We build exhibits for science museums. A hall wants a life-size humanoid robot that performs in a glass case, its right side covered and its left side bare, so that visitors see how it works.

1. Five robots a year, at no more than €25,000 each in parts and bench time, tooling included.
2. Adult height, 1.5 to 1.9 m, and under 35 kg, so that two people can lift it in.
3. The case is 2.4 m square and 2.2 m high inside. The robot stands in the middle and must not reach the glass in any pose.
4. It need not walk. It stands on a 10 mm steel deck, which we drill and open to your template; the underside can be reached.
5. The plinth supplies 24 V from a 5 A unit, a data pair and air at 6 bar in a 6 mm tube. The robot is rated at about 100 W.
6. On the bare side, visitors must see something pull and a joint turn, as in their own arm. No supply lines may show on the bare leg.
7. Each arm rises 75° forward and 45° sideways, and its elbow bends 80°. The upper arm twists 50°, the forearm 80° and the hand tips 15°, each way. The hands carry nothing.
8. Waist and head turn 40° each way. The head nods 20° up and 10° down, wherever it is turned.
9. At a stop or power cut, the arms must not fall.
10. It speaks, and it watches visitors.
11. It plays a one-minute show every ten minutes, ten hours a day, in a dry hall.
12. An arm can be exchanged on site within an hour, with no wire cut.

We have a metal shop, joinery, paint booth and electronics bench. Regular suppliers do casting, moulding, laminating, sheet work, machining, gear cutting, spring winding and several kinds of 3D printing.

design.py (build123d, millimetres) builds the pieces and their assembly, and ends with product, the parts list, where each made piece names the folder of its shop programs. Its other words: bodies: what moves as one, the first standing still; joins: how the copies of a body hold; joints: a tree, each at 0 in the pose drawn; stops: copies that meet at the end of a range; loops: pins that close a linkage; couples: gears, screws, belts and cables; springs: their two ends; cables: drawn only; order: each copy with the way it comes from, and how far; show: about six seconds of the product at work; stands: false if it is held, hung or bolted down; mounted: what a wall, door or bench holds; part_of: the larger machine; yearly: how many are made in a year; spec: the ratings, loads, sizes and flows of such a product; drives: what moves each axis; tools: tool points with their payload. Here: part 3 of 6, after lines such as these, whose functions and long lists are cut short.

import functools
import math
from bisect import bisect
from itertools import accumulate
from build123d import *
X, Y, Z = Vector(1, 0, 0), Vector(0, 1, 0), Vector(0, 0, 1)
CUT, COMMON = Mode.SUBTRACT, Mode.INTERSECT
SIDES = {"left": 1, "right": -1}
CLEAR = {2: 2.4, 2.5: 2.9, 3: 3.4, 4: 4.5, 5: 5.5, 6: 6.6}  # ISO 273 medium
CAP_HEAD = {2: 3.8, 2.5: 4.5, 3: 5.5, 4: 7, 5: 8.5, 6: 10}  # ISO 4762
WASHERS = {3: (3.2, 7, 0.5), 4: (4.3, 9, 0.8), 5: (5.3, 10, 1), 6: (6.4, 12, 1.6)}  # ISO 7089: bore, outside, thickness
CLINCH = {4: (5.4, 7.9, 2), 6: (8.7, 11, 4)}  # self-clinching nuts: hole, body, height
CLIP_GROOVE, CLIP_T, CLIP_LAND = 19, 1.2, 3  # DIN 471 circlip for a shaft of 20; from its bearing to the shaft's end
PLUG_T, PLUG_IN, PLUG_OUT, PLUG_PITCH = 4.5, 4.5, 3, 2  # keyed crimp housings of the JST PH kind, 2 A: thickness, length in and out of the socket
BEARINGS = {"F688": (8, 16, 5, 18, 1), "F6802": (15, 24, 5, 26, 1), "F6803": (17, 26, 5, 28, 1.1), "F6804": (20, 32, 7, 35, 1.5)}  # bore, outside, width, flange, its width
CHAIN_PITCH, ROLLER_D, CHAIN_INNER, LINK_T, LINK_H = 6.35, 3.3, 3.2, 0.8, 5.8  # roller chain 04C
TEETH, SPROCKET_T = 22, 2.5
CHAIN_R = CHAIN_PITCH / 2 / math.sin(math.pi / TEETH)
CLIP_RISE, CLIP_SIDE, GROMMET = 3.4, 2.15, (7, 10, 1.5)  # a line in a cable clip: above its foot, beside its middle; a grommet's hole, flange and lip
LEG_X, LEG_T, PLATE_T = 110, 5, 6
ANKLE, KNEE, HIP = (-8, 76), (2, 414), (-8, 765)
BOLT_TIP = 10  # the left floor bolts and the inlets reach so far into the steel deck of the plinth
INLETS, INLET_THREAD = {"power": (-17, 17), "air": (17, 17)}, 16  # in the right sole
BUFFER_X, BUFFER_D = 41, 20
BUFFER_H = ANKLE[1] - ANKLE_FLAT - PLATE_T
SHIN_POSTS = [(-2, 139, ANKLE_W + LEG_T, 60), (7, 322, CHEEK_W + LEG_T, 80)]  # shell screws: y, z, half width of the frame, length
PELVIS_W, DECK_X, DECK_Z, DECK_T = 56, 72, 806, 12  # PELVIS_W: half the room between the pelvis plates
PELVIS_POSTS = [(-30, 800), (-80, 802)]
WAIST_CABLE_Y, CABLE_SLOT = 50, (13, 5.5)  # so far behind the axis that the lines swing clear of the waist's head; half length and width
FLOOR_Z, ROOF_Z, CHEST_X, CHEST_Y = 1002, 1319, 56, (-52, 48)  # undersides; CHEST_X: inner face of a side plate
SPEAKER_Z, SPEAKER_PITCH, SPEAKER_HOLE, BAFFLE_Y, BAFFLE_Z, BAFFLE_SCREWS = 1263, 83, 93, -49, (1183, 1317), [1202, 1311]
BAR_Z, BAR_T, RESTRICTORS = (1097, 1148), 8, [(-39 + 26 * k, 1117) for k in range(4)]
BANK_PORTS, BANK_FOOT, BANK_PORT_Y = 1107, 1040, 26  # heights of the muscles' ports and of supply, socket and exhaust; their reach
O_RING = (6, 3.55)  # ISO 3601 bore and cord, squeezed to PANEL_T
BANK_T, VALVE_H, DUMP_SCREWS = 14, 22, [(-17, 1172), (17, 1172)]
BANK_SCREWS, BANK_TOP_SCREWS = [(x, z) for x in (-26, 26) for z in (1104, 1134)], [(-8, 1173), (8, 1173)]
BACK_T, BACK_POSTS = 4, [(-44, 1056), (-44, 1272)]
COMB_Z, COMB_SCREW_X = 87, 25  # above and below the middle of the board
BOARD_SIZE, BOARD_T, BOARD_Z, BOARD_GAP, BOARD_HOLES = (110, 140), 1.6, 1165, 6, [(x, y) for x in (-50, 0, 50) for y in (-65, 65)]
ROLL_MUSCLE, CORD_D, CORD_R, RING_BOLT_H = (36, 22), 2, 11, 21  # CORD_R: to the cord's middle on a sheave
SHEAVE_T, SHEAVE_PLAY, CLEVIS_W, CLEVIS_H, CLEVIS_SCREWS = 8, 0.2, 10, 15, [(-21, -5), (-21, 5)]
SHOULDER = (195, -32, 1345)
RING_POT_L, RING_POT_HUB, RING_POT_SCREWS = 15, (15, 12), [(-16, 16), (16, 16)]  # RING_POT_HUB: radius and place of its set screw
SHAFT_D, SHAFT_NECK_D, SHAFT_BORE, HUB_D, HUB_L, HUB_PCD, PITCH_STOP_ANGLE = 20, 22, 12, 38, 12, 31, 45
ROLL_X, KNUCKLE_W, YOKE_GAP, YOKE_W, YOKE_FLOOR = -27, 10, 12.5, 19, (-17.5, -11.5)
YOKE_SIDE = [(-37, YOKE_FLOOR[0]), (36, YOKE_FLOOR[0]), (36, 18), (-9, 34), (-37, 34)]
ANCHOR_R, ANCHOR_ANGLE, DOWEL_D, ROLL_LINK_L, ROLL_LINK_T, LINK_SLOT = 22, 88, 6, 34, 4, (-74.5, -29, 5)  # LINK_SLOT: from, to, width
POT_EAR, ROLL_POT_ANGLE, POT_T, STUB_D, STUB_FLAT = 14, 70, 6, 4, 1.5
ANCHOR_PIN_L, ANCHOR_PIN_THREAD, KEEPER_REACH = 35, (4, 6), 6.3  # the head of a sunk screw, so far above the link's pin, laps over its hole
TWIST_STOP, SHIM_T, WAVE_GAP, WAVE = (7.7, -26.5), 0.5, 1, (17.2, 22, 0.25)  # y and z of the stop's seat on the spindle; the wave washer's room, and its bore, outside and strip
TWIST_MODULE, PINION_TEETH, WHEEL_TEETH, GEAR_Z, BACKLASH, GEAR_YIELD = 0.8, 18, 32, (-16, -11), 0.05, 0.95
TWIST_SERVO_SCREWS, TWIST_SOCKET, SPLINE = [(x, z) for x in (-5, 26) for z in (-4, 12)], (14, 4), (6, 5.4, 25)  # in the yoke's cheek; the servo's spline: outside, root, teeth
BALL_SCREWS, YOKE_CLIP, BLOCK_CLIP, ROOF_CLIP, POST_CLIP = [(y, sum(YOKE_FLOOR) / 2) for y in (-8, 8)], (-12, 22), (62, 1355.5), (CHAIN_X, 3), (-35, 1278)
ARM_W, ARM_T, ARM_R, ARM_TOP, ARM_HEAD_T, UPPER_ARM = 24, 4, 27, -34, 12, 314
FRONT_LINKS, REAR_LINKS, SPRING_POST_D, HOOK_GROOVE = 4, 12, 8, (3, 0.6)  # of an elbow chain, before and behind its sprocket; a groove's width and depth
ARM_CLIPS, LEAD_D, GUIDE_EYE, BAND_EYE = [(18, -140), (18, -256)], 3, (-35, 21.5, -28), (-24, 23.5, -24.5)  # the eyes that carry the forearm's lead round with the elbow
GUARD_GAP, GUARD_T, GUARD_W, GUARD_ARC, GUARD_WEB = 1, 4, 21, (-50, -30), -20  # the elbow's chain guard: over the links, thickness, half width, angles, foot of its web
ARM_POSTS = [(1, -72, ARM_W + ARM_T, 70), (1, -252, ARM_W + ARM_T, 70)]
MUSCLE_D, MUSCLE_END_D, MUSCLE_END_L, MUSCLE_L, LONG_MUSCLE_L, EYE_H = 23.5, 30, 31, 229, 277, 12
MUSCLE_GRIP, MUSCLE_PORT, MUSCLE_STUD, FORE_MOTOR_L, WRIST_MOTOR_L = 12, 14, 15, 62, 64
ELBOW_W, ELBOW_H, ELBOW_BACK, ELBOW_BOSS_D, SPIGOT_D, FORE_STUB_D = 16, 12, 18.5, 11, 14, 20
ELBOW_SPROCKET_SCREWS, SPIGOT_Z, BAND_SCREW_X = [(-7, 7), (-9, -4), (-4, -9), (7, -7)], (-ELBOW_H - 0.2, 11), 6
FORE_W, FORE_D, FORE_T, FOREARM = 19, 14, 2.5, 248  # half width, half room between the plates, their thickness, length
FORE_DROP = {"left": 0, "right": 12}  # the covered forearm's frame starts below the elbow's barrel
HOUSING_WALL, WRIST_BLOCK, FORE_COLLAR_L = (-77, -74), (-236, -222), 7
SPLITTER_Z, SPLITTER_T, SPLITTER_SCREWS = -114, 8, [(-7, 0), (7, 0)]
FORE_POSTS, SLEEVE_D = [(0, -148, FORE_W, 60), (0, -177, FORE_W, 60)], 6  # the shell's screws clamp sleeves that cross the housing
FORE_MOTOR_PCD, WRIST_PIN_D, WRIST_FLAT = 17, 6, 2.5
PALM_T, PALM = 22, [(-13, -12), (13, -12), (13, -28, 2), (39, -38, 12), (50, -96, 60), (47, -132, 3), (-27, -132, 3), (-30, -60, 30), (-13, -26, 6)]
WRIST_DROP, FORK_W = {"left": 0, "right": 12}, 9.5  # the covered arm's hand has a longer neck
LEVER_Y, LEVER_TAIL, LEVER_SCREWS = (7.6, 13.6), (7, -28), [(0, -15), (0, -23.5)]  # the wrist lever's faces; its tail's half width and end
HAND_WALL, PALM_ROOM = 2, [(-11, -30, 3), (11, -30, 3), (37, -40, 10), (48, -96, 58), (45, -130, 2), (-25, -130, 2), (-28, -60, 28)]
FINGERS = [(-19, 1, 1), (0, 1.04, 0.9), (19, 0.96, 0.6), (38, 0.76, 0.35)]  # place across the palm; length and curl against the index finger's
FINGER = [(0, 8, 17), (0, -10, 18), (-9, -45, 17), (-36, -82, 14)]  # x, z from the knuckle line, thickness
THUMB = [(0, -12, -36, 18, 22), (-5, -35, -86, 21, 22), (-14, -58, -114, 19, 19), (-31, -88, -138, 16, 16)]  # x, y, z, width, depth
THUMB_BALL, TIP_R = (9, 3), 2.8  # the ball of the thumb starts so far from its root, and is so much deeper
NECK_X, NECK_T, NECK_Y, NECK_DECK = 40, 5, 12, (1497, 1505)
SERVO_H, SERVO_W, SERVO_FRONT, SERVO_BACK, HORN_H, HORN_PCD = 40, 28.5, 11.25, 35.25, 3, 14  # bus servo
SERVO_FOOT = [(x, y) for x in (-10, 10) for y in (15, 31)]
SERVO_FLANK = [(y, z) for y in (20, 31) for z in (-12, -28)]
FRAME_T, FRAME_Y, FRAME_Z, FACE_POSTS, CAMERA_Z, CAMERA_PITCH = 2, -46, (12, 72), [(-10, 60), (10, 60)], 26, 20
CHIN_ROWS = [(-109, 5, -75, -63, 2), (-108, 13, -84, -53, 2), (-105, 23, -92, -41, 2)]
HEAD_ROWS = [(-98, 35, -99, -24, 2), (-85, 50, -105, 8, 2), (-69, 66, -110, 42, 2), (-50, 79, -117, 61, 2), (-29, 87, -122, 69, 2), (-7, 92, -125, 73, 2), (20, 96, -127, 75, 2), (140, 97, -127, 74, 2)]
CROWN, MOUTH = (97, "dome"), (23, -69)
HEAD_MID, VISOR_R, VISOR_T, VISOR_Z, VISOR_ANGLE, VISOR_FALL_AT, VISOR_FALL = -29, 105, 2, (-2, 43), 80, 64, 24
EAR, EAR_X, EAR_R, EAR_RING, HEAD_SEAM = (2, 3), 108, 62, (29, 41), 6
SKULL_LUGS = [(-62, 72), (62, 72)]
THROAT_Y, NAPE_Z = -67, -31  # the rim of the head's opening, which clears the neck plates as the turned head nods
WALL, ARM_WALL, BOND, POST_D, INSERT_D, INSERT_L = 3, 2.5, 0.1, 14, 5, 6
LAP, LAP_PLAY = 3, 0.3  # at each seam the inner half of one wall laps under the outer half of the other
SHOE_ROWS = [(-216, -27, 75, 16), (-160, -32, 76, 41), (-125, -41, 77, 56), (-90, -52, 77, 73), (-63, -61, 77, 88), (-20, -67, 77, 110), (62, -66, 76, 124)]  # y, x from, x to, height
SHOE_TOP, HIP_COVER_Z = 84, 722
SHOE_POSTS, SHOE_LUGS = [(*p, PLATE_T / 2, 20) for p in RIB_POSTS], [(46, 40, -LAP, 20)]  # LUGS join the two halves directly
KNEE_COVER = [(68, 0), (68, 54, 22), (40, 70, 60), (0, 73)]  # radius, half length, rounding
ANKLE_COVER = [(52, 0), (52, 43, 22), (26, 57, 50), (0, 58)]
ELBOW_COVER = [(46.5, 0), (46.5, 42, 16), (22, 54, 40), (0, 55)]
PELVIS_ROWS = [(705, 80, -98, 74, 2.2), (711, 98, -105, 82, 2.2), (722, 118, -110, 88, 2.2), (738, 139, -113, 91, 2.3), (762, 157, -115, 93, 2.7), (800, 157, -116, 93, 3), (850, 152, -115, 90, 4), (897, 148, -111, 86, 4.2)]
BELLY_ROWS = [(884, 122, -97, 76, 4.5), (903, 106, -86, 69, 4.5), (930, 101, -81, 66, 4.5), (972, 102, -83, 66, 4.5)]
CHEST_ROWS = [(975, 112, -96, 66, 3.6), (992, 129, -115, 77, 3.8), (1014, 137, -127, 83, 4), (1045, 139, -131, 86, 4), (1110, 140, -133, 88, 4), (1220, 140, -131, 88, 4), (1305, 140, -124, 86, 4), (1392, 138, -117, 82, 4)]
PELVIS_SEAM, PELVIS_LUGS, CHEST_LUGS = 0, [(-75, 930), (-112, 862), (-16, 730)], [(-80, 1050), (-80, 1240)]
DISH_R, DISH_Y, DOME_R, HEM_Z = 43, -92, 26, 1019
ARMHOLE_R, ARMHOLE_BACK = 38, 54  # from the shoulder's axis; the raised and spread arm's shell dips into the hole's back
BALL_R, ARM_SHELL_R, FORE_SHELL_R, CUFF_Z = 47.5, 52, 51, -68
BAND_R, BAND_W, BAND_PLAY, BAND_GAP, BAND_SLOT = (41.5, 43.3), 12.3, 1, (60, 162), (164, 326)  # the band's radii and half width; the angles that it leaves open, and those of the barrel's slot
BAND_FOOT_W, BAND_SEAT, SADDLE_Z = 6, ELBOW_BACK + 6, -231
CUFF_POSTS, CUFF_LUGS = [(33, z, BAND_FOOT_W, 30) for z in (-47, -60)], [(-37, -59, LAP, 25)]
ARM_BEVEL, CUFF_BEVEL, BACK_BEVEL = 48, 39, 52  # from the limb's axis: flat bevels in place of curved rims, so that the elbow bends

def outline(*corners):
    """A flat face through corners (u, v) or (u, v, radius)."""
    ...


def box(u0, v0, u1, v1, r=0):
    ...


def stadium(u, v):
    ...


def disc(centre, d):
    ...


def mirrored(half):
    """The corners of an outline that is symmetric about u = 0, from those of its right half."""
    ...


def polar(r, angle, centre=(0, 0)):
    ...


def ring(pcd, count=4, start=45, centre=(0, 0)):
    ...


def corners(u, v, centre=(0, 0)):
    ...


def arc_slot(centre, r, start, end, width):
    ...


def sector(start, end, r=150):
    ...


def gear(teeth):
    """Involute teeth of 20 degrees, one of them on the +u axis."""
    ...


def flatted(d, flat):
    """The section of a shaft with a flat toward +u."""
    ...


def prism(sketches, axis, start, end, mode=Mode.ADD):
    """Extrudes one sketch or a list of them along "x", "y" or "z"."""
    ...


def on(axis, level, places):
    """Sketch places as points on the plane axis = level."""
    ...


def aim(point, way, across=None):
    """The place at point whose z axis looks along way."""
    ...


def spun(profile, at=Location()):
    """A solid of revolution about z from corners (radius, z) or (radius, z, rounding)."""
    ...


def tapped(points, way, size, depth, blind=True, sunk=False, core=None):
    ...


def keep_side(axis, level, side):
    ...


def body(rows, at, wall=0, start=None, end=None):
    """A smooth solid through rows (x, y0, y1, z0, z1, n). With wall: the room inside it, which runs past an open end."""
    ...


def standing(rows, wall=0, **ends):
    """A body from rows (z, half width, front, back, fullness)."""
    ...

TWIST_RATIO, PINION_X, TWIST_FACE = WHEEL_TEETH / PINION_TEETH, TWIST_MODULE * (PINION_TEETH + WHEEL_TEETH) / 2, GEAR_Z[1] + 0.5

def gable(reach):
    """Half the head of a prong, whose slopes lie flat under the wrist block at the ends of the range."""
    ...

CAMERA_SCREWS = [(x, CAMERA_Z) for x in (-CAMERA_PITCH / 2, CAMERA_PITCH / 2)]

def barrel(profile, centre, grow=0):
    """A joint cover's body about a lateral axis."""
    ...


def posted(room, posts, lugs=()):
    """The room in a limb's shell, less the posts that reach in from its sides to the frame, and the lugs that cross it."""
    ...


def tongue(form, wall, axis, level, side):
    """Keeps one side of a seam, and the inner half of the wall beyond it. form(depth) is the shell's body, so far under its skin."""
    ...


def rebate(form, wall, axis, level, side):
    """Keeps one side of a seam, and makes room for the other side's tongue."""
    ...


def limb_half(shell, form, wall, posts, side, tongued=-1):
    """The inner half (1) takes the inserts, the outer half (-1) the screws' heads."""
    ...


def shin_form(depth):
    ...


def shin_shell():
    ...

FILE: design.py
def make_shin_shell_inner():
    return limb_half(shin_shell(), shin_form, WALL, SHIN_POSTS, 1)


def knee_cover(side):
    with BuildPart() as cover:
        add(barrel(KNEE_COVER, KNEE))
        add(barrel(KNEE_COVER, KNEE, -WALL), mode=CUT)
        prism(box(-35, -40, 35, 46, 4), "z", KNEE[1], KNEE[1] + 80, CUT)
        prism(box(-37, -38, 37, 65, 4), "z", KNEE[1] - 80, KNEE[1] - 18, CUT)
        keep_side("x", 0, side)
    return cover.part


def make_knee_cover_outer():
    return knee_cover(-1)


def make_knee_cover_inner():
    return knee_cover(1)


def ankle_cover(side):
    with BuildPart() as cover:
        add(barrel(ANKLE_COVER, ANKLE))
        add(barrel(ANKLE_COVER, ANKLE, -ARM_WALL), mode=CUT)
        prism(box(-29, -36, 29, 31, 3), "z", ANKLE[1], ANKLE[1] + 60, CUT)
        keep_side("z", ANKLE[1] - 2, 1)
        keep_side("x", 0, side)
    return cover.part


def make_ankle_cover_outer():
    return ankle_cover(-1)


def make_ankle_cover_inner():
    return ankle_cover(1)


@functools.cache
def shoe_form(depth):
    rows = [(y, -x1, -x0, -h, h, 6) for y, x0, x1, h in SHOE_ROWS]
    return body(rows, Plane(origin=(0, 0, 0), x_dir=Y, z_dir=Z), depth, start=(44, "barrel"), end=(56, "barrel")).cut(Solid.make_box(200, 200, 60, Plane((-100, -263, SHOE_TOP - depth))))


@functools.cache
def shoe():
    """Open above and below."""
    with BuildPart() as shell:
        add(shoe_form(0))
        keep_side("z", 1, 1)
        keep_side("z", SHOE_TOP, -1)
        add(posted(shoe_form(WALL), SHOE_POSTS, SHOE_LUGS), mode=CUT)
        add(barrel(ANKLE_COVER, ANKLE, 2), mode=CUT)
    return shell.part


def make_shoe_outer():
    return limb_half(shoe(), shoe_form, WALL, SHOE_POSTS + SHOE_LUGS, -1, tongued=1)


def make_shoe_inner():
    return limb_half(shoe(), shoe_form, WALL, SHOE_POSTS + SHOE_LUGS, 1, tongued=1)


def lugs(places, start=-200, end=200):
    """Posts that run fore and aft through a shell."""
    return [Solid.make_cylinder(POST_D / 2, end - start, Plane((x, start, z), z_dir=Y)) for x, z in places]


def front_of(shell, form, seam, places):
    """The front half: its tongue and its lugs end at y = seam."""
    with BuildPart() as half:
        add(shell)
        tongue(form, WALL, "y", seam - LAP, -1)
        for p in places:
            prism(disc(p, INSERT_D), "y", seam - INSERT_L - 2, seam, CUT)
    return half.part


def back_of(shell, form, seam, places, face=0, posts=()):
    """The rear half: screws go from wells into the front half's inserts, and into the frame's face."""
    with BuildPart() as half:
        add(shell)
        rebate(form, WALL, "y", seam - LAP, 1)
        for level, some in ((seam, places), (face, posts)):
            for p in some:
                prism(disc(p, CLEAR[4]), "y", level, level + 6, CUT)
                prism(disc(p, 8.5), "y", level + 6, 150, CUT)
    return half.part


def right_of(solid, x):
    return solid.split(Plane(origin=(x, 0, 0), z_dir=-X), Keep.TOP)


PELVIS_FACE, BACK_FACE = HIP[0] + PELVIS_W + PLATE_T, CHEST_Y[1] + BACK_T


@functools.cache
def pelvis_form(depth):
    """Pelvis and belly, closed by a flat wall in the middle plane."""
    form = right_of(standing(PELVIS_ROWS, depth, end=(20, "flat")).fuse(standing(BELLY_ROWS, depth)), -depth)
    return form.split(Plane.XY.offset(PELVIS_ROWS[0][0] + depth), Keep.TOP) if depth else form


@functools.cache
def pelvis_shell():
    with BuildPart() as shell:
        add(pelvis_form(0))
        add(pelvis_form(WALL).cut(*lugs(PELVIS_LUGS), *lugs(PELVIS_POSTS, PELVIS_FACE)), mode=CUT)
        prism(outline((-73, 757), (58, 757), (58, 980), (-58, 980), (-58, 848), (-73, 848)), "x", -WALL - 1, 1, CUT)
        prism(box(-LEG_X - 72, -86, -LEG_X + 69, 81, 58), "z", 690, 762, CUT)
    return shell.part


def make_pelvis_shell_front():
    return front_of(pelvis_shell(), pelvis_form, PELVIS_SEAM, PELVIS_LUGS)


def make_pelvis_shell_back():
    return back_of(pelvis_shell(), pelvis_form, PELVIS_SEAM, PELVIS_LUGS, PELVIS_FACE, PELVIS_POSTS)


@functools.cache
def chest_form(wall):
    neckline = Solid.make_cylinder(190 + wall, 400, Plane((0, -200, 1562), z_dir=Y))
    return right_of(standing(CHEST_ROWS, wall, end=(30, "flat")), -wall).cut(neckline)


@functools.cache
def chest_shell():
    dish_seat = Solid.make_cylinder(DISH_R + WALL, 60, Plane((0, DISH_Y, SPEAKER_Z), z_dir=-Y))
    with BuildPart() as shell:
        add(chest_form(0))
        add(chest_form(WALL).cut(dish_seat, *lugs(CHEST_LUGS), *lugs(BACK_POSTS, BACK_FACE)), mode=CUT)
        prism(disc((0, SPEAKER_Z), 2 * DISH_R), "y", -150, -50, CUT)
        prism(outline((-68, 960), (58, 960), (58, 985), (66, 998), (66, 1012), (79, 1060), (79, 1260), (68, 1400), (-64, 1400), (-64, 1135), (-78, 1135), (-78, 1100), (-64, 1100), (-64, 1010)), "x", -WALL - 1, 1, CUT)
        prism(box(-88, -64, 30, 68, 14), "z", 1360, 1400, CUT)
        prism(Pos(*SHOULDER[1:]) * box(-ARMHOLE_R, -ARMHOLE_R, ARMHOLE_BACK, ARMHOLE_R, ARMHOLE_R), "x", -150, -120, CUT)
    return shell.part


@functools.cache
def chest_tier(side):
    """The hem (-1) is printed apart and bonded on, for the printer's height"""
    with BuildPart() as tier:
        add(chest_shell())
        (tongue if side > 0 else rebate)(chest_form, WALL, "z", HEM_Z, side)
    return tier.part


def make_chest_shell_front():
    return front_of(chest_tier(1), chest_form, SHOULDER[1], CHEST_LUGS)


def make_chest_shell_back():
    return back_of(chest_tier(1), chest_form, SHOULDER[1], CHEST_LUGS, BACK_FACE, BACK_POSTS)


def make_chest_hem_front():
    return front_of(chest_tier(-1), chest_form, SHOULDER[1], [])


def make_chest_hem_back():
    return back_of(chest_tier(-1), chest_form, SHOULDER[1], [])

def make_chest_dome():
    """Half a dish whose floor rises to a hollow ball, in front of the loudspeaker."""
    centre, r = aim((-3, DISH_Y - 14, SPEAKER_Z), -Y), DISH_R - BOND
    with BuildPart() as dome:
        add(spun([(0, 0), (r, 0), (r, 50), (r - 2, 50), (r - 2, 2.5, 3), (r - 8, 2.5, 5), (DOME_R - 6, 15), (0, 15)], aim((0, DISH_Y, SPEAKER_Z), -Y, X)))
        add(chest_form(0), mode=COMMON)
        with Locations(centre):
            Sphere(DOME_R)
            Sphere(DOME_R - 2, mode=CUT)
        keep_side("y", DISH_Y, -1)
    return dome.part


def make_collar_cover():
    """Hides the right shoulder's bearing block in the neckline."""
    with BuildPart() as cover:
        add(spun([(0, 0), (22, 0), (22, 21, 20), (0, 21)]))
        add(spun([(0, 0), (14, 0), (14, 17, 13), (0, 17)]), mode=CUT)
    return cover.part


def make_shoulder_cover():
    """A ball round the yoke, slid on from outside."""
    with BuildPart() as cover:
        Sphere(BALL_R)
        Sphere(BALL_R - ARM_WALL, mode=CUT)
        prism(box(-13.5, YOKE_FLOOR[0] - 2, 13.5, YOKE_FLOOR[1] + 2, 2), "x", YOKE_SIDE[1][0], BALL_R + 1)
        Sphere(BALL_R, mode=COMMON)
        prism([box(-YOKE_W - 0.5, -50, YOKE_W + 0.5, 37, 2), box(0, -19, YOKE_W + POT_T + 1.5, 19, 2), box(-YOKE_W - 10, 9, 0, 32, 2)], "x", -60, 0, CUT)
        keep_side("z", ARM_TOP + 4, 1)
        prism([disc(p, CLEAR[3]) for p in BALL_SCREWS], "x", 20, 50, CUT)
        prism([disc(p, 6.5) for p in BALL_SCREWS], "x", YOKE_SIDE[1][0] + 4, 50, CUT)
    return cover.part


def wedge(z, way, front, back, inset=0):
    """What lies within the angles front and back of a limb's axis, from the elbow on: the bevels that let it bend."""
    tip = z + way * inset / math.sin(math.radians(front))
    return outline((0, tip), (-400 * math.tan(math.radians(front)), tip + way * 400), (400 * math.tan(math.radians(back)), tip + way * 400))


@functools.cache
def upper_arm_form(depth):
    r = ARM_SHELL_R - depth
    with BuildPart() as solid:
        add(spun([(0, r), (r, r, r), (r, -40, 900), (r - 3.5, -150, 1500), (r + 1, -250, 600), (r + 1, -UPPER_ARM), (0, -UPPER_ARM)], Rot(0, 0, 90)))
        prism(wedge(-UPPER_ARM, 1, ARM_BEVEL, BACK_BEVEL, depth), "x", -60, 60, COMMON)
    return solid.part


@functools.cache
def upper_arm_shell():
    with BuildPart() as shell:
        add(upper_arm_form(0))
        add(posted(upper_arm_form(ARM_WALL), ARM_POSTS), mode=CUT)
        add(barrel(ELBOW_COVER, (0, -UPPER_ARM), BOND), mode=CUT)
        prism(outline((-1.5, 60), (-1.5, -9, 22), (44, -28), (70, -28), (70, 60)), "y", -60, 60, CUT)
        prism(box(-7, 12, 10, 36, 5), "y", 0, 60, CUT)  # passes the arm's lines as it twists
    return shell.part


def make_upper_arm_shell_outer():
    return limb_half(upper_arm_shell(), upper_arm_form, ARM_WALL, ARM_POSTS, -1)


def make_upper_arm_shell_inner():
    return limb_half(upper_arm_shell(), upper_arm_form, ARM_WALL, ARM_POSTS, 1)


def elbow_cover(side):
    """Half of the elbow's barrel. The forearm swings in its slot, which the band closes from inside."""
    slot_w = FORE_STUB_D / 2 + 0.8
    with BuildPart() as cover:
        add(barrel(ELBOW_COVER, (0, 0)))
        add(barrel(ELBOW_COVER, (0, 0), -WALL), mode=CUT)
        prism(disc((0, 0), 2 * (BAND_R[1] + BAND_PLAY)), "x", -BAND_W - BAND_PLAY, BAND_W + BAND_PLAY, CUT)
        prism(sector(*BAND_SLOT), "x", -slot_w, slot_w, CUT)
        prism(sector(93 - BACK_BEVEL, 87 + ARM_BEVEL), "x", -ARM_W - ARM_T - 1, ARM_W + ARM_T + 1, CUT)
        prism(sector(55, 95), "x", -ARM_W - ARM_T - POT_T - 6, -ARM_W, CUT)  # for the leads
        keep_side("x", 0, side)
    return cover.part


def make_elbow_cover_outer():
    return elbow_cover(-1)


def make_elbow_cover_inner():
    return elbow_cover(1)


BAND_SCREWS = [(x, 0) for x in (-BAND_SCREW_X, BAND_SCREW_X)]


def lead_eye(centre, mouth):
    """A hole that grips the forearm's lead, and the slit toward the angle mouth through which the lead is pushed in."""
    return [disc(centre, LEAD_D), Pos(*centre) * Rot(0, 0, mouth) * box(0, -0.4 * LEAD_D, 8, 0.4 * LEAD_D)]


def chain_guard():
    """A curved bar that keeps both chains in their teeth when the elbow is bent by hand and they go slack"""
    r = CHAIN_R + LINK_H / 2 + GUARD_GAP + GUARD_T / 2
    prism(arc_slot((0, 0), r, *GUARD_ARC, GUARD_T), "x", -GUARD_W, GUARD_W)


def make_lead_guide():
    """Behind the bare elbow: it guards the chains, and carries the forearm's lead past them and the plate's end"""
    x, y, z = GUIDE_EYE
    with BuildPart() as guide:
        prism(outline((11, 5, 3), (-11, 5, 3), (-11, z + 3, 2), (x - 4, z + 3, 1), (x - 4, z - 3, 1), (-3, z - 3, 4), (-3, GUARD_WEB, 3), (11, GUARD_WEB, 3)), "y", ELBOW_BACK, BAND_SEAT)
        chain_guard()
        prism(lead_eye((x, y), 180), "z", z - 3, z + 3, CUT)
        prism([disc(p, CLEAR[3]) for p in BAND_SCREWS], "y", ELBOW_BACK, BAND_SEAT, CUT)
    return guide.part


def make_elbow_band():
    """Turns with the elbow between its chains, guards them, and closes the barrel's slot. Its foot carries the cuff, and an arm the forearm's lead."""
    (inner, outer), (x, y, z) = BAND_R, BAND_EYE
    with BuildPart() as band:
        prism(disc((0, 0), 2 * outer), "x", -BAND_W, BAND_W)
        prism([disc((0, 0), 2 * inner), sector(*BAND_GAP)], "x", -BAND_W, BAND_W, CUT)
        prism(box(-12, -inner, 12, 6 - inner), "x", -BAND_W, BAND_W)
        prism(box(ELBOW_BACK, -5, inner + 0.5, 5), "x", -BAND_SCREW_X - 4.5, BAND_SCREW_X + 4.5)
        prism(outline((ELBOW_BACK, 0), (ELBOW_BACK, GUARD_WEB), (27, GUARD_WEB), (27, CUFF_Z + 2), (39, CUFF_Z + 2), (39, -42), (35, -36), (35, 0)), "x", -BAND_FOOT_W, BAND_FOOT_W)
        chain_guard()
        prism(disc((0, 0), FORE_STUB_D + 0.4), "z", -50, -30, CUT)
        prism(box(-BAND_W, 26, -BAND_FOOT_W, 34), "z", -40, -15, CUT)  # for the forearm's lead
        prism(box(27, -20, 33, -13), "x", x, 0)
        prism(outline((y - 6, z, 2), (y, z - 6, 2), (33, -20), (33, -13), (27, -13)), "x", x - 4, x + 4)
        prism(lead_eye((y, z), -135), "x", x - 4, x + 4, CUT)
        prism([disc(p[:2], CLEAR[4]) for p in CUFF_POSTS], "x", -BAND_FOOT_W, BAND_FOOT_W, CUT)
        prism([disc(p, CLEAR[3]) for p in BAND_SCREWS], "y", ELBOW_BACK, BAND_SEAT, CUT)
        prism([disc(p, 6.2) for p in BAND_SCREWS], "y", BAND_SEAT, outer, CUT)
    return band.part


@functools.cache
def cuff_form(depth):
    with BuildPart() as solid:
        prism(disc((0, 0), 2 * (FORE_SHELL_R - depth)), "z", CUFF_Z - depth, 0)
        prism(wedge(0, -1, CUFF_BEVEL, BACK_BEVEL, depth), "x", -60, 60, COMMON)
    return solid.part


def elbow_cuff(side):
    """The top of the forearm's shell, which bends with the elbow but does not twist."""
    with BuildPart() as cuff:
        add(cuff_form(0))
        add(posted(cuff_form(ARM_WALL), CUFF_POSTS, CUFF_LUGS), mode=CUT)
        add(barrel(ELBOW_COVER, (0, 0), 1), mode=CUT)
    return limb_half(cuff.part, cuff_form, ARM_WALL, CUFF_POSTS + CUFF_LUGS, side)


def make_elbow_cuff_outer():
    return elbow_cuff(-1)


def make_elbow_cuff_inner():
    return elbow_cuff(1)


FORE_SHELL_POSTS = [(y, z - FORE_DROP["right"], *screw) for y, z, *screw in FORE_POSTS]


@functools.cache
def forearm_form(depth):
    r, top, end = FORE_SHELL_R - depth, CUFF_Z - 1 + depth, -FOREARM - 30 + depth
    return spun([(0, top), (r, top), (r + 1.5, -180, 350), (r - 9, end, 10 - depth), (0, end)], Rot(0, 0, 90))


@functools.cache
def forearm_shell():
    """A saddle in each half sits on the frame, and keeps the wrist end in line"""
    w, d = FORE_W + LAP_PLAY, FORE_D + FORE_T + LAP_PLAY
    with BuildPart() as saddles:
        prism([box(side * 13, -d - 4, side * 60, d + 4) for side in (1, -1)], "z", SADDLE_Z, SADDLE_Z + WALL)
        prism(box(-w, -d, w, d), "z", SADDLE_Z, SADDLE_Z + WALL, CUT)
    with BuildPart() as shell:
        add(forearm_form(0))
        add(posted(forearm_form(ARM_WALL), FORE_SHELL_POSTS).cut(saddles.part), mode=CUT)
        prism(disc((0, 0), 60), "z", -FOREARM - 40, -FOREARM - 20, CUT)
    return shell.part


def make_forearm_shell_outer():
    return limb_half(forearm_shell(), forearm_form, ARM_WALL, FORE_SHELL_POSTS, -1)


def make_forearm_shell_inner():
    return limb_half(forearm_shell(), forearm_form, ARM_WALL, FORE_SHELL_POSTS, 1)


def hand(name):
    """A rigid hand, its fingers curled toward the body; the wrist lever lies in the back of its neck. It is hollow, with holes for the powder in neck and fingertips"""
    side, drop, (tail, end) = SIDES[name], WRIST_DROP[name], LEVER_TAIL
    palm = outline(*PALM[:2], *[(y, z - drop, r) for y, z, r in PALM[2:]])
    digits = [[(Pos(side * x * curl, y, PALM[5][1] - drop + z * length) * Rot(0, -side * x * curl, 0), t, 16) for x, z, t in FINGER] for y, length, curl in FINGERS]
    spots = [Vector(side * x, y, z - drop) for x, y, z, _, _ in THUMB]
    ways = [(spots[min(k + 1, 3)] - spots[max(k - 1, 0)]).normalized() for k in range(4)]
    digits.append([(aim(p, way, X - way * way.X), w, d) for p, way, (*_, w, d) in zip(spots, ways, THUMB)])
    with BuildPart() as part:
        prism(palm, "x", -PALM_T / 2, PALM_T / 2)
        fillet(part.faces().filter_by(Axis.X).edges(), 1.5)
        prism(outline(*mirrored([(FORK_W, -20), *gable(WRIST_BLOCK[0] + FOREARM - 0.4)])), "y", -LEVER_Y[1], -6.7)
        for joints in digits:
            loft([at * box(-w / 2, -d / 2, w / 2, d / 2, 3) for at, w, d in joints], ruled=True)
            fillet(part.faces().sort_by_distance(joints[-1][0].position)[0].edges(), TIP_R)
        loft([at * Pos(0, 0, along) * box(-w / 2 + 0.5, -(d + THUMB_BALL[1]) / 2, w / 2 - 0.5, (d + THUMB_BALL[1]) / 2, 3) for (at, w, d), along in zip(digits[-1], (THUMB_BALL[0], -1))], ruled=True)
        prism(outline(*[(y, z - drop, r) for y, z, r in PALM_ROOM]), "x", HAND_WALL - PALM_T / 2, PALM_T / 2 - HAND_WALL, CUT)
        for joints in digits:
            rooms = [at * box(HAND_WALL - w / 2, HAND_WALL - d / 2, w / 2 - HAND_WALL, d / 2 - HAND_WALL, 2) for at, w, d in joints[:-1]]
            loft([*rooms, joints[-1][0] * box(-2, -2, 2, 2, 1)], ruled=True, mode=CUT)
        prism(disc((0, -3.7), 5), "z", -40 - drop, 0, CUT)
        prism(disc((0, 0), WRIST_PIN_D + 0.3), "y", -20, 0, CUT)
        prism(box(-tail - 0.15, end - 0.2, tail + 0.15, 0, 3), "y", LEVER_Y[0], 20, CUT)
        prism([disc(p, 4) for p in LEVER_SCREWS], "y", LEVER_Y[0] - INSERT_L - 1, LEVER_Y[0], CUT)
    return part.part


def make_hand_left():
    return hand("left")


def make_hand_right():
    return hand("right")


def visor_band(inner, outer, grow=0):
    """The visor's place: a strip of a cylinder, its top edge falling toward the ears."""
    low, top = VISOR_Z[0] - grow, VISOR_Z[1] + grow
    reach = VISOR_ANGLE + math.degrees(grow / VISOR_R)
    with BuildPart() as band:
        prism(disc((0, HEAD_MID), 2 * outer), "z", low, top)
        prism(disc((0, HEAD_MID), 2 * inner), "z", low, top, CUT)
        prism(outline((0, HEAD_MID), *(polar(300, -90 + a, (0, HEAD_MID)) for a in (-reach, 0, reach))), "z", low, top, COMMON)
        for side in (1, -1):
            way = Vector(*polar(1, side * VISOR_FALL_AT - 90))
            extrude(aim((0, HEAD_MID, 0), way, Z.cross(way)) * outline((-29 * side, top), (50 * side, top), (50 * side, top - VISOR_FALL)), amount=130, dir=way, mode=CUT)
    return band.part


def make_visor():
    return visor_band(VISOR_R - VISOR_T, VISOR_R)


def ear_place(side):
    return aim((0, *EAR), X * side, -Z)


def smile():
    """The mouth, seen from the front."""
    x, z = MOUTH
    lips = [Edge.make_three_point_arc((-x, z - drop), (0, z - sag), (x, z - drop)) for drop, sag in ((0, 7), (1, 17))]
    return Face(Wire([*lips, *(Edge.make_line(lips[0] @ t, lips[1] @ t) for t in (0, 1))]))


@functools.cache
def head_form(depth):
    return standing(HEAD_ROWS, depth, start=(depth + 0.5, "flat"), end=CROWN)


def make_mouth_screen():
    """A screen behind the mouth."""
    with BuildPart() as mouth:
        prism(box(-MOUTH[0] - 4, MOUTH[1] - 20, MOUTH[0] + 4, MOUTH[1] + 4, 4), "y", -125, -60)
        add(Pos(0, 2 * BOND, 0) * head_form(WALL), mode=COMMON)
        add(Pos(0, WALL, 0) * head_form(WALL), mode=CUT)
    return mouth.part


def ear(side, depth):
    return spun([(0, 58 + depth), (EAR_R - depth - 4, 58 + depth), (EAR_R - depth, 90 - depth, 16 - depth), (40, EAR_X - 5 - 3 * depth, 50), (0, EAR_X - 3 * depth)], ear_place(side))


def eared_form(depth):
    return head_form(depth).fuse(ear(1, depth), ear(-1, depth))


@functools.cache
def head_shell():
    low, top = VISOR_Z[0] - 8, VISOR_Z[1] + 8
    brow = spun([(80, low - 4), (VISOR_R + 0.5, low, 5), (VISOR_R + 0.5, top, 7), (80, top + 12)], Pos(0, HEAD_MID, 0) * Rot(0, 0, 90))
    nose = standing([(-56, 19, -137, -100, 2), (-40, 17, -139, -100, 2), (-24, 11, -134, -100, 2), (-6, 8, -129, -100, 2)], start=(12, "dome"))
    room = head_form(WALL).cut(*lugs(SKULL_LUGS), *lugs(FACE_POSTS, end=FRAME_Y))
    with BuildPart() as shell:
        add(standing(CHIN_ROWS + HEAD_ROWS, end=CROWN))
        add(brow.split(Plane(origin=(0, -10, 0), z_dir=-Y), Keep.TOP))
        add([ear(1, 0), ear(-1, 0)])
        add(nose)
        add(room, mode=CUT)
        add([ear(1, WALL), ear(-1, WALL)], mode=CUT)
        add(visor_band(VISOR_R - VISOR_T - BOND, VISOR_R + 5, 0.3), mode=CUT)
        prism(box(-32, CAMERA_Z - 18, 32, CAMERA_Z + 10, 8), "y", -140, -100, CUT)
        prism(smile(), "y", -130, -85, CUT)
        prism(outline((-58, THROAT_Y, 52), (58, THROAT_Y, 52), (58, 76, 30), (-58, 76, 30)), "z", -120, NAPE_Z, CUT)
        add([spun([(EAR_RING[0] - 0.3, EAR_X - 8), (EAR_RING[1] + 0.3, EAR_X - 8), (EAR_RING[1] + 0.3, 120), (EAR_RING[0] - 0.3, 120)], ear_place(side)) for side in (1, -1)], mode=CUT)
        prism([disc(p, INSERT_D) for p in FACE_POSTS], "y", FRAME_Y - INSERT_L - 6, FRAME_Y, CUT)
    return shell.part


def behind_seam(y, gap=0):
    """The seam runs round the ears under their rings, so that the skull comes off and leaves them on the face"""
    r = EAR_RING[1] - 2 + gap
    return Solid.make_box(300, 150, 300, Plane((-150, y, -150))).cut(*[spun([(0, 91), (r, 91), (r, 130), (0, 130)], ear_place(side)) for side in (1, -1)])


def make_face_shell():
    with BuildPart() as shell:
        add(head_shell())
        add(behind_seam(HEAD_SEAM), mode=CUT)
        add(behind_seam(HEAD_SEAM - LAP) - eared_form((WALL + LAP_PLAY) / 2), mode=CUT)
        prism([disc(p, INSERT_D) for p in SKULL_LUGS], "y", HEAD_SEAM - INSERT_L - 2, HEAD_SEAM, CUT)
    return shell.part


def make_skull_shell():
    return back_of(head_shell() & behind_seam(HEAD_SEAM - LAP, 0.3), eared_form, HEAD_SEAM, SKULL_LUGS)


def make_ear_ring():
    inner, outer = EAR_RING
    with BuildPart() as part:
        revolve(Plane.XZ * outline((inner, 0), (outer, 0), (outer, 4, 2), (inner, 6.5, 2)), Axis.Z)
    return part.part



def hexagon(flats):
    return outline(*ring(flats / math.cos(math.pi / 6), 6, 0))


def rod(d, start, end, mode=Mode.ADD):
    prism(disc((0, 0), d), "z", start, end, mode)


def make_screw(standard, d, length):
    r, tip = d / 2, min(0.12 * d, 0.6)
    shank = [(0, -length), (r - tip, -length), (r, tip - length)]
    key = {2: 1.5, 2.5: 2, 2.9: 2, 3: 2.5, 4: 3, 5: 4, 6: 5}[d]
    if standard == "ISO4762":
        w, top = CAP_HEAD[d] / 2, d
        head = [(r, 0), (w, 0), (w, 0.9 * d), (w - 0.09 * d, top)]
    elif standard == "ISO7380":
        w, top, key = {3: 2.85, 4: 3.8, 5: 4.75, 6: 5.25}[d], 0.55 * d, 0.62 * d
        head = [(r, 0), (w, 0), (w, 0.15 * top), (0.9 * w, 0.45 * top), (0.45 * w, top)]
    elif standard == "ISO10642":
        top, key, head = 0, 0.62 * d, [(r, -0.62 * d), (1.12 * d, 0)]
    elif standard == "ISO4026":
        top, key, head = 0, 0.5 * d, [(r, 0)]
    else:
        top, shank, head = 2.4, [(0, -length), (0.3, -length), (r, 2.3 - length)], [(r, 0), (2.75, 0), (2.75, 1.3), (1.8, 2.4)]
    with BuildPart() as screw:
        add(spun(shank + head + [(0, top)]))
        prism(hexagon(key), "z", top - 0.45 * d, top, CUT)
    return screw.part


def make_sleeve(bore, d, start, end):
    with BuildPart() as sleeve:
        rod(d, start, end)
        rod(bore, start, end, CUT)
    return sleeve.part


def make_dowel(d, length):
    with BuildPart() as pin:
        add(spun([(0, 0), (0.4 * d, 0), (d / 2, 0.1 * d), (d / 2, length - 0.1 * d), (0.4 * d, length), (0, length)]))
    return pin.part


def make_anchor_pin():
    """ISO 8735: a screw in its thread draws it out of the yoke's blind hole, when the roll cord is changed"""
    with BuildPart() as pin:
        add(make_dowel(DOWEL_D, ANCHOR_PIN_L))
        tapped([(0, 0, 0)], Z, *ANCHOR_PIN_THREAD)
    return pin.part


def make_nut():
    with BuildPart() as nut:
        prism(hexagon(16), "z", 0, 8.4)
        rod(10, 0, 8.4, CUT)
    return nut.part


def make_clinch_nut(size):
    shank, d, h = CLINCH[size]
    with BuildPart() as nut:
        add(spun([(size / 2, -0.9), (shank / 2, -0.9), (shank / 2, 0), (d / 2, 0), (d / 2, h), (size / 2, h)]))
    return nut.part


def make_washer(size):
    bore, d, t = WASHERS[size]
    return make_sleeve(bore, d, 0, t)


def make_circlip():
    with BuildPart() as clip:
        prism([disc((0, -0.4), 23.4)], "z", 0, CLIP_T)
        prism(box(-5, 8, 5, 13.5, 2), "z", 0, CLIP_T)
        prism([disc((0, 0), CLIP_GROOVE), box(-1, 0, 1, 15)], "z", 0, CLIP_T, CUT)
        prism([disc((x, 11.3), 2) for x in (-3, 3)], "z", 0, CLIP_T, CUT)
    return clip.part


def make_wave_washer():
    bore, d, t = WAVE
    rise = lambda a: (WAVE_GAP + 0.2 - t) * (1 - math.cos(math.radians(3 * a))) / 2 - 0.1
    with BuildPart() as washer:
        for start in (0, 120, 240):
            loft([Rot(0, 0, a) * (Plane.XZ * box(bore / 2, rise(a), d / 2, rise(a) + t)) for a in range(start, start + 121, 10)], ruled=True)
    return washer.part


def make_o_ring():
    with BuildPart() as seal:
        Torus(sum(O_RING) / 2, O_RING[1] / 2)
    return seal.part


def ring_split(size):
    bore, d, *_ = BEARINGS[size]
    return bore + 0.32 * (d - bore)


def raceway(size, play=0):
    """Where the balls reach into the inner ring"""
    r, middle, half = ring_split(size) / 2, BEARINGS[size][2] / 2, 1 + play
    return spun([(r - 0.4 - play, middle - half), (r + 0.2, middle - half), (r + 0.2, middle + half), (r - 0.4 - play, middle + half)])


def make_inner_ring(size):
    r, out, width = BEARINGS[size][0] / 2, ring_split(size) / 2, BEARINGS[size][2]
    with BuildPart() as part:
        add(spun([(r + 0.3, 0), (out, 0), (out, width), (r + 0.3, width), (r, width - 0.3), (r, 0.3)]))
        add(raceway(size, 0.03), mode=CUT)
    return part.part


def make_outer_ring(size):
    """With its balls and shields; the flange lies from z = 0."""
    _, d, width, flange, lip = BEARINGS[size]
    with BuildPart() as part:
        rod(flange, 0, lip)
        rod(d, lip, width)
        rod(ring_split(size) + 0.2, 0, width, CUT)
        add(raceway(size))
    return part.part


def muscle_end(way):
    """A crimped sleeve from z = 0."""
    r, h = MUSCLE_END_D / 2, MUSCLE_END_L * way
    add(spun([(0, 0), (r - 2, 0), (r + 0.3, 0.25 * h, 20), (r + 0.3, 0.7 * h, 20), (r - 1.5, 0.88 * h), (r - 0.8, 0.91 * h), (r - 0.8, h), (0, h)]))
    rod(MUSCLE_D - 0.7 * (way > 0), h - MUSCLE_GRIP * way, h, CUT)


def make_muscle_head(side_port=False):
    """The fixed end: an M10 x 1.25 stud on z = 0, and an M5 air port."""
    with BuildPart() as head:
        muscle_end(-1)
        rod(10, 0, MUSCLE_STUD)
        if side_port:
            prism(disc((0, -MUSCLE_PORT), 9), "x", 0, 16)
            prism(disc((0, -MUSCLE_PORT), 5), "x", 10, 16, CUT)
        else:
            rod(5, MUSCLE_STUD - 6, MUSCLE_STUD, CUT)
    return head.part


def make_muscle_hose(length):
    end = MUSCLE_END_L + 37 - length
    with BuildPart() as hose:
        rod(MUSCLE_D, end, MUSCLE_GRIP - MUSCLE_END_L)
        rod(MUSCLE_D - 0.6, end, end + 46, CUT)
    return hose.part


def make_muscle_hose_end():
    with BuildPart() as hose:
        rod(MUSCLE_D - 0.7, MUSCLE_END_L - MUSCLE_GRIP, MUSCLE_END_L + 44)
    return hose.part


def make_muscle_foot():
    with BuildPart() as foot:
        muscle_end(1)
        rod(6, 0, 10, CUT)
    return foot.part


def make_eye_bolt():
    """With its lock nut: turning it sets where the stroke begins."""
    with BuildPart() as bolt:
        rod(6, -7, 0)
        prism(hexagon(8), "z", 0, 3)
        prism(outline((-3, 3), (3, 3), (3, EYE_H, 3), (-3, EYE_H, 3)), "x", -1.5, 1.5)
        prism(disc((0, EYE_H - 3), 2.4), "x", -2, 2, CUT)
    return bolt.part


def make_push_in_fitting():
    with BuildPart() as fitting:
        add(spun([(1.2, -4), (2.5, -4), (2.5, 0), (4, 0), (4, 12), (3, 12), (3, 13.5), (4, 13.5), (4, 15), (2.05, 15), (2.05, 3), (1.2, 3)]))
    return fitting.part


def make_elbow_fitting():
    """Swivels; the tube leaves toward +x."""
    with BuildPart() as fitting:
        rod(5, -4, 0)
        rod(8, 0, 11)
        prism(disc((0, 7), 7.8), "x", 0, 14)
        prism(disc((0, 7), 4.1), "x", -1, 14, CUT)
        rod(2.4, -4, 6, CUT)
    return fitting.part


def make_ring_bolt():
    """With its lock nut; the cord's spliced eye goes through its round ring."""
    with BuildPart() as bolt:
        rod(6, -9, 0)
        prism(hexagon(10), "z", 0, 4)
        with Locations(aim((0, 0, RING_BOLT_H - 9), X, Z)):
            Torus(6.5, 2.5)
    return bolt.part


def make_sheave():
    r, half, groove = CORD_R + CORD_D / 2, SHEAVE_T / 2, CORD_R - CORD_D / 2
    with BuildPart() as sheave:
        add(spun([(DOWEL_D / 2 + 0.03, -half), (r, -half), (r, -2.2), (groove, -0.6), (groove, 0.6), (r, 2.2), (r, half), (DOWEL_D / 2 + 0.03, half)]))
    return sheave.part


def make_cable_clip():
    """Holds two lines of 4 that run along x."""
    with BuildPart() as clip:
        prism(box(-5.5, 0, 5.5, 6.6, 1), "x", -4, 4)
        prism(box(-4.3, 1.2, 4.3, 5.6), "x", -4, 4, CUT)
    return clip.part


def make_cable_tie():
    """Round the right neck plate and the head's two leads."""
    w, front, back = NECK_T / 2, -4, 37
    strap = lambda t: outline((w + t, front - t), (w + t, back + t), (-w - t, back + t), (-w - 3.4 - t, front + 8), (-w - 3.4 - t, front - t))
    with BuildPart() as tie:
        prism(strap(1), "z", -1.2, 1.2)
        prism(box(w, front, w + 4, front + 5, 1), "z", -2, 2)
        prism(strap(0), "z", -2, 2, CUT)
    return tie.part


def plug_section(poles, grow=0):
    """One corner is cut off, as a key."""
    w, t = (poles + 1) * PLUG_PITCH / 2 + grow, PLUG_T / 2 + grow
    return outline((-w, -t), (w, -t), (w, t - 1.2), (w - 1.2, t), (-w, t))


def make_plug(poles):
    with BuildPart() as plug:
        prism(plug_section(poles), "z", -PLUG_IN, PLUG_OUT)
    return plug.part


UNIT_SOCKETS = {  # the mouth of each socket, and its poles
    "Waist motor": [(aim((0, 24, -91), Y, X), 4)],
    "Twist servo": [(aim(*on("y", SERVO_W / 2, [TWIST_SOCKET]), Y, X), 4)],
    "Bus splitter": [(aim((y, z, SPLITTER_T / 2), Y * z, X), 4) for y, z in ((0, 10), (-6, -10), (6, -10))],
    "Neck servo": [(aim((SERVO_W / 2 + 1, 21, z), X, Y), 4) for z in (-14, -26)],
    "Potentiometer": [(aim((0, 15, 3.3), Y, X), 3)],
    "Camera": [(aim((-16, 0, 5), -X, Y), 3)]}


def sockets(unit):
    for at, poles in UNIT_SOCKETS[unit]:
        extrude(at * plug_section(poles, 1), amount=PLUG_IN + 2, dir=-at.z_axis.direction)
        extrude(at * plug_section(poles), amount=PLUG_IN, dir=-at.z_axis.direction, mode=CUT)


def make_bus_splitter():
    """Feeds the forearm's two motors; z = 0 on the housing."""
    with BuildPart() as splitter:
        prism(box(-12.5, -9, 12.5, 9, 1), "z", 0, SPLITTER_T)
        sockets("Bus splitter")
        prism([disc(p, 3.2) for p in SPLITTER_SCREWS], "z", 0, SPLITTER_T, CUT)
    return splitter.part


def make_cable_liner():
    """Rubber edging, laid round the slot in the chest's floor."""
    (u, v), lip = CABLE_SLOT, GROMMET[2]
    with BuildPart() as liner:
        prism(stadium(u, v), "z", 0, PLATE_T)
        for z in (-lip, PLATE_T):
            prism(stadium(u + lip, v + lip), "z", z, z + lip)
        prism(stadium(u - lip, v - lip), "z", -lip, PLATE_T + lip, CUT)
    return liner.part


def make_tube_grommet():
    d, flange, lip = GROMMET
    with BuildPart() as grommet:
        rod(d, 0, PLATE_T)
        for z in (-lip, PLATE_T):
            rod(flange, z, z + lip)
        rod(4, -lip, PLATE_T + lip, CUT)
    return grommet.part


def make_cable_comb():
    """A bar to which the cables are tied before they reach the board."""
    with BuildPart() as comb:
        prism(box(-30, -5, 30, 5, 2), "z", 0, 6)
        prism([box(x - 1.5, -2, x + 1.5, 2) for x in range(-18, 19, 6)] + [disc((x, 0), CLEAR[3]) for x in (-COMB_SCREW_X, COMB_SCREW_X)], "z", 0, 6, CUT)
    return comb.part


def make_leg_grommet():
    """Grips the cable and the air tube, and so carries their weight."""
    with BuildPart() as grommet:
        rod(26, -PLATE_T, 0)
        rod(30, 0, 2)
        prism([disc((x, 7), 6) for x in (-4, 4)], "z", -PLATE_T, 2, CUT)
    return grommet.part


def chain(pins, hooked=False):
    """Roller chain through its pins' places (y, z); hooked: it begins with a connecting link, whose first pin is bare."""
    def plates(outer):
        first = outer != hooked
        links = [(Vector(*a), Vector(*b)) for a, b in zip(pins[first::2], pins[first + 1::2])]
        reach, r = (CHAIN_PITCH + LINK_H) / 2 - 0.3 * outer, LINK_H / 2 - 0.3 * outer
        return [aim((a + b) / 2, Z, b - a) * box(-reach, -r, reach, r, r) for a, b in links]

    inner = CHAIN_INNER / 2
    with BuildPart() as part:
        prism([disc(p, ROLLER_D) for p in pins[hooked:]], "x", -inner, inner)
        for side in (1, -1):
            for outer in (0, 1):
                prism(plates(outer), "x", *sorted(side * (inner + LINK_T * k) for k in (outer, outer + 1)))
        prism([disc(p, 2.3) for p in pins], "x", -inner - 2.3, inner + 2.3)
    return part.part


RUN_LINKS, END_LINKS, CHAIN_LINKS = 27, 3, {"Elbow": FRONT_LINKS + TEETH // 2 + REAR_LINKS, "Shoulder": 57}


def make_chain_wrap():
    """The links that lie on a sprocket, over its +z half."""
    return chain([polar(CHAIN_R, 360 * k / TEETH) for k in range(TEETH // 2 + 1)])


def make_chain_run():
    return chain([(0, LINK_H / 2 + k * CHAIN_PITCH) for k in range(RUN_LINKS + 1)])


def make_chain_end():
    """The connecting link on a lug, and the links that follow it."""
    return chain([(0, k * CHAIN_PITCH) for k in range(END_LINKS + 1)], hooked=True)


def make_buffer():
    with BuildPart() as buffer:
        rod(BUFFER_D, 0, BUFFER_H)
        rod(5, 0, 11, CUT)
        rod(5, BUFFER_H - 11, BUFFER_H, CUT)
    return buffer.part


def make_silencer():
    with BuildPart() as silencer:
        add(spun([(1.5, -6), (3, -6), (3, 0), (9.5, 0, 1), (9.5, 35, 3), (0, 35), (0, 20), (1.5, 20)]))
    return silencer.part


def make_restrictor():
    with BuildPart() as valve:
        add(spun([(1.5, -8), (3, -8), (3, 0), (9, 0), (9, 3), (8, 3.5), (8, 4.5), (9, 5), (9, 8), (7.5, 9), (0, 9), (0, 6), (1.5, 6)]))
    return valve.part


def make_restrictor_knob():
    with BuildPart() as knob:
        add(spun([(0, 9), (7.5, 9), (8.5, 10), (8.5, 21, 2), (0, 21)]))
    return knob.part


def make_inlet():
    """A panel plug or air coupling, screwed into the sole from above. Its nose stands free below: M12 x 1 for the nut of an IEC 61076-2 socket, or the tube's release ring."""
    with BuildPart() as inlet:
        rod(12, -PLATE_T - BOLT_TIP, -PLATE_T)
        rod(INLET_THREAD, -PLATE_T, 0)
        prism(hexagon(18), "z", 0, 5)
        rod(11, 5, 18)
        rod(8, -PLATE_T - BOLT_TIP, -PLATE_T, CUT)
    return inlet.part

def make_valve_bank():
    """Twelve on-off valves on their manifold, each with a button that opens it by hand; y = 0 behind the panel."""
    stations = [(x, z) for x in range(-35, 36, 14) for z in (1050, 1120)]
    with BuildPart() as bank:
        prism(box(-46, 1030, 46, 1178, 2), "y", 0, BANK_T)
        prism([box(x - 6, z, x + 6, z + 44, 1) for x, z in stations], "y", BANK_T, BANK_T + VALVE_H)
        prism([disc((x, z + 8), 4) for x, z in stations], "y", BANK_T, BANK_T + VALVE_H + 1)
        prism([disc((x, BANK_PORTS), 8) for x in range(-25, 26, 10)] + [disc((x, BANK_FOOT), 10) for x in (-12, 0, 12)], "y", BANK_T, BANK_PORT_Y)
        prism([disc(p, 4) for p in BANK_SCREWS], "y", 0, 11, CUT)
        prism([disc(p, 3) for p in BANK_TOP_SCREWS], "y", 0, 7, CUT)
        prism([disc(p, 3) for p in DUMP_SCREWS], "y", BANK_T - 10, BANK_T, CUT)
        prism([disc(p, 3) for p in RESTRICTORS], "y", 0, 6, CUT)  # exhaust ports of the four shoulder muscles
    return bank.part


def make_dump_valve():
    """Sits on the manifold's first station, which gives it air and current"""
    x, z = DUMP_SCREWS[1]
    with BuildPart() as valve:
        prism(box(-x - 5, z - 6, x + 5, z + 6, 1), "y", BANK_T, BANK_T + VALVE_H)
        prism([disc(p, CLEAR[3]) for p in DUMP_SCREWS], "y", BANK_T, BANK_T + VALVE_H, CUT)
    return valve.part


def make_loudspeaker():
    """Faces +z; z = 0 on the baffle."""
    half = SPEAKER_PITCH / 2
    with BuildPart() as speaker:
        prism(outline(*[c for k in range(4) for c in ((*polar(54, 90 * k), 150), (*polar(67.5, 90 * k + 45), 7))]), "z", 0, 3)
        add(spun([(0, 0), (SPEAKER_HOLE / 2 - 0.5, 0), (44, -6), (26, -24), (30, -24), (30, -42), (0, -42)]))
        add(spun([(47, 3), (50, 3), (50, 5, 0.8), (47, 5, 0.8)]))  # the gasket round the cone
        add(spun([(0, 4), (46, 4), (46, 1), (43, 3, 2.5), (39, 0), (13, -14), (8, -8, 14), (0, -7)]), mode=CUT)
        prism([disc(p, CLEAR[4]) for p in corners(half, half)], "z", 0, 3, CUT)
    return speaker.part


def make_board_spacer():
    with BuildPart() as spacer:
        prism(hexagon(5.5), "z", 0, BOARD_GAP)
        rod(3, -4, 0)
        rod(3, 1, BOARD_GAP, CUT)
    return spacer.part


def make_gear_motor(d, length, pilot, shaft, screws, size, unit=None):
    """A round gear motor below its face at z = 0."""
    with BuildPart() as motor:
        rod(d, -length, 0)
        rod(pilot, 0, 1.5)
        rod(shaft + 0.1, -8, 2, CUT)
        prism([disc(p, size) for p in screws], "z", -6, 0, CUT)
        if unit:
            sockets(unit)
    return motor.part


def make_motor_shaft(d, length, key, start, key_l):
    """With its DIN 6885 key toward +y."""
    with BuildPart() as shaft:
        add(spun([(0, -7.9), (d / 2 - 0.005, -7.9), (d / 2 - 0.005, length - 0.4), (d / 2 - 0.4, length), (0, length)], Rot(0, 0, -90)))
        prism(box(0.01 - key / 2, start, key / 2 - 0.01, start + key_l, key / 2 - 0.01), "y", 0, d / 2 + 0.4 * key)
    return shaft.part


def make_twist_servo():
    """In the yoke, its shaft down. One corner stands 4 above the cheeks' slope"""
    flank = SERVO_W / 2
    with BuildPart() as case:
        prism(box(PINION_X - SERVO_BACK, -flank, PINION_X + SERVO_FRONT, flank, 3), "z", TWIST_FACE, TWIST_FACE + SERVO_H - 2 * HORN_H)
        prism(disc((PINION_X, 0), SPLINE[0] + 0.1), "z", TWIST_FACE, TWIST_FACE + 8, CUT)
        prism([disc(p, 3) for p in TWIST_SERVO_SCREWS], "y", flank - 6, flank, CUT)
        sockets("Twist servo")
    return case.part


def spline(play=0):
    outside, root, teeth = SPLINE
    return outline(*[polar(((root if k % 2 else outside - 0.1) + play) / 2, 180 * k / teeth) for k in range(2 * teeth)])


def make_twist_servo_shaft():
    with BuildPart() as shaft:
        rod(SPLINE[0], GEAR_Z[1], TWIST_FACE + 7.9)
        prism(spline(), "z", GEAR_Z[0] + 1.2, GEAR_Z[1])
        rod(3, GEAR_Z[0], GEAR_Z[0] + 7, CUT)
    return shaft.part


def make_twist_pinion():
    with BuildPart() as pinion:
        prism(gear(PINION_TEETH), "z", *GEAR_Z)
        prism(spline(0.02), "z", GEAR_Z[0] + 1.2, GEAR_Z[1], CUT)
        rod(3.2, *GEAR_Z, CUT)
    return pinion.part


def make_wrist_motor():
    """A gear motor with a right-angle head round the wrist's axis."""
    neck = WRIST_BLOCK[0] + FOREARM + 0.2
    with BuildPart() as case:
        prism(outline((-5.5, neck + 1), (-10, 4, 6), (-10, -10, 10), (10, -10, 10), (10, 4, 6), (5.5, neck + 1)), "y", -5, 5)
        rod(15.98, neck, WRIST_MOTOR_L)
        prism(disc((0, 0), 10.1), "y", -6, 6, CUT)
    return case.part


def make_wrist_output():
    with BuildPart() as sleeve:
        prism(disc((0, 0), 10), "y", -6.3, 6.3)
        prism(flatted(WRIST_PIN_D, WRIST_FLAT), "y", -7, 7, CUT)
    return sleeve.part


def make_servo():
    """z = 0 on the face of its horn."""
    with BuildPart() as case:
        prism(box(-SERVO_W / 2, -SERVO_FRONT, SERVO_W / 2, SERVO_BACK, 3), "z", HORN_H - SERVO_H, -HORN_H)
        add(spun([(0, 0), (10.2, 0), (10.2, -5.2), (4.1, -5.2), (4.1, 5.2 - SERVO_H), (10.2, 5.2 - SERVO_H), (10.2, -SERVO_H), (0, -SERVO_H)]), mode=CUT)
        prism([disc(p, 3) for p in SERVO_FOOT], "z", HORN_H - SERVO_H, HORN_H - SERVO_H + 5, CUT)
        prism([disc(p, 3) for p in SERVO_FLANK], "x", -SERVO_W / 2, 5 - SERVO_W / 2, CUT)
        sockets("Neck servo")
    return case.part


def make_servo_horn():
    """Horn, output shaft and idler."""
    with BuildPart() as horn:
        add(spun([(0, 0), (10, 0), (10, -5), (4, -5), (4, 5 - SERVO_H), (10, 5 - SERVO_H), (10, -SERVO_H), (0, -SERVO_H)]))
        for z in (-5, -SERVO_H):
            prism([disc(p, 3) for p in ring(HORN_PCD)], "z", z, z + 5, CUT)
    return horn.part


def make_potentiometer():
    with BuildPart() as case:
        rod(20, 0, POT_T)
        prism(box(-POT_EAR - 3.5, -3.5, POT_EAR + 3.5, 3.5, 3.5), "z", 0, 2)
        sockets("Potentiometer")
        rod(13, 0, 0.5, CUT)
        rod(12.2, 2.4, 4.1, CUT)
        prism([disc((0, 0), 7.1), *(disc(p, 3.2) for p in ring(2 * POT_EAR, 2, 0))], "z", 0, POT_T, CUT)
    return case.part


def make_potentiometer_rotor():
    with BuildPart() as rotor:
        rod(7, 0.5, POT_T)
        rod(12, 2.5, 4)
        prism(flatted(STUB_D, STUB_FLAT), "z", 0, POT_T, CUT)
    return rotor.part


def make_ring_potentiometer():
    with BuildPart() as case:
        add(spun([(0, 0), (19.4, 0), (19.4, 8.5, 1), (0, 8.5)]))
        prism([aim((x, y, 0), Z, (x, y, 0)) * box(-9, -3.5, 3.5, 3.5, 3.5) for x, y in RING_POT_SCREWS], "z", 0, 3)
        rod(36, 0, 2, CUT)
        rod(26.2, 0, 8.5, CUT)
        prism([disc(p, 3.2) for p in RING_POT_SCREWS], "z", 0, 3, CUT)
    return case.part


def make_ring_potentiometer_rotor():
    """Slides on the shaft; a set screw in its hub holds it."""
    r, z = RING_POT_HUB
    with BuildPart() as rotor:
        rod(26, BEARINGS["F6804"][4] + 0.5, 9)
        rod(2 * r, 9, RING_POT_L)
        rod(SHAFT_NECK_D + 0.05, 0, RING_POT_L, CUT)
        prism(disc((0, z), 3), "y", 0, r, CUT)
    return rotor.part


def make_camera():
    """Looks along +z."""
    with BuildPart() as camera:
        prism(box(-15, -12, 15, 12, 2), "z", 0, 10)
        rod(14, 10, 30)
        sockets("Camera")
        prism([disc((x, 0), 3) for x, _ in CAMERA_SCREWS], "z", 0, 6, CUT)
    return camera.part


# ======== Where each copy goes, and in which order. Set screws, studs and all screws into metal in arms and neck get medium thread lock.

PLACES, BODIES, JOINS, JOINTS, LOOPS, COUPLES, DRIVES, STOPS, SPRINGS, NAMES, LEADS = {}, {"pelvis": []}, [], [], [], [], [], [], [], {}, {}
HERE, RAISED = Location(), Pos(0, 0, BOLT_TIP)


def xyz(v):
    return [round(c, 4) + 0.0 for c in Vector(v)]
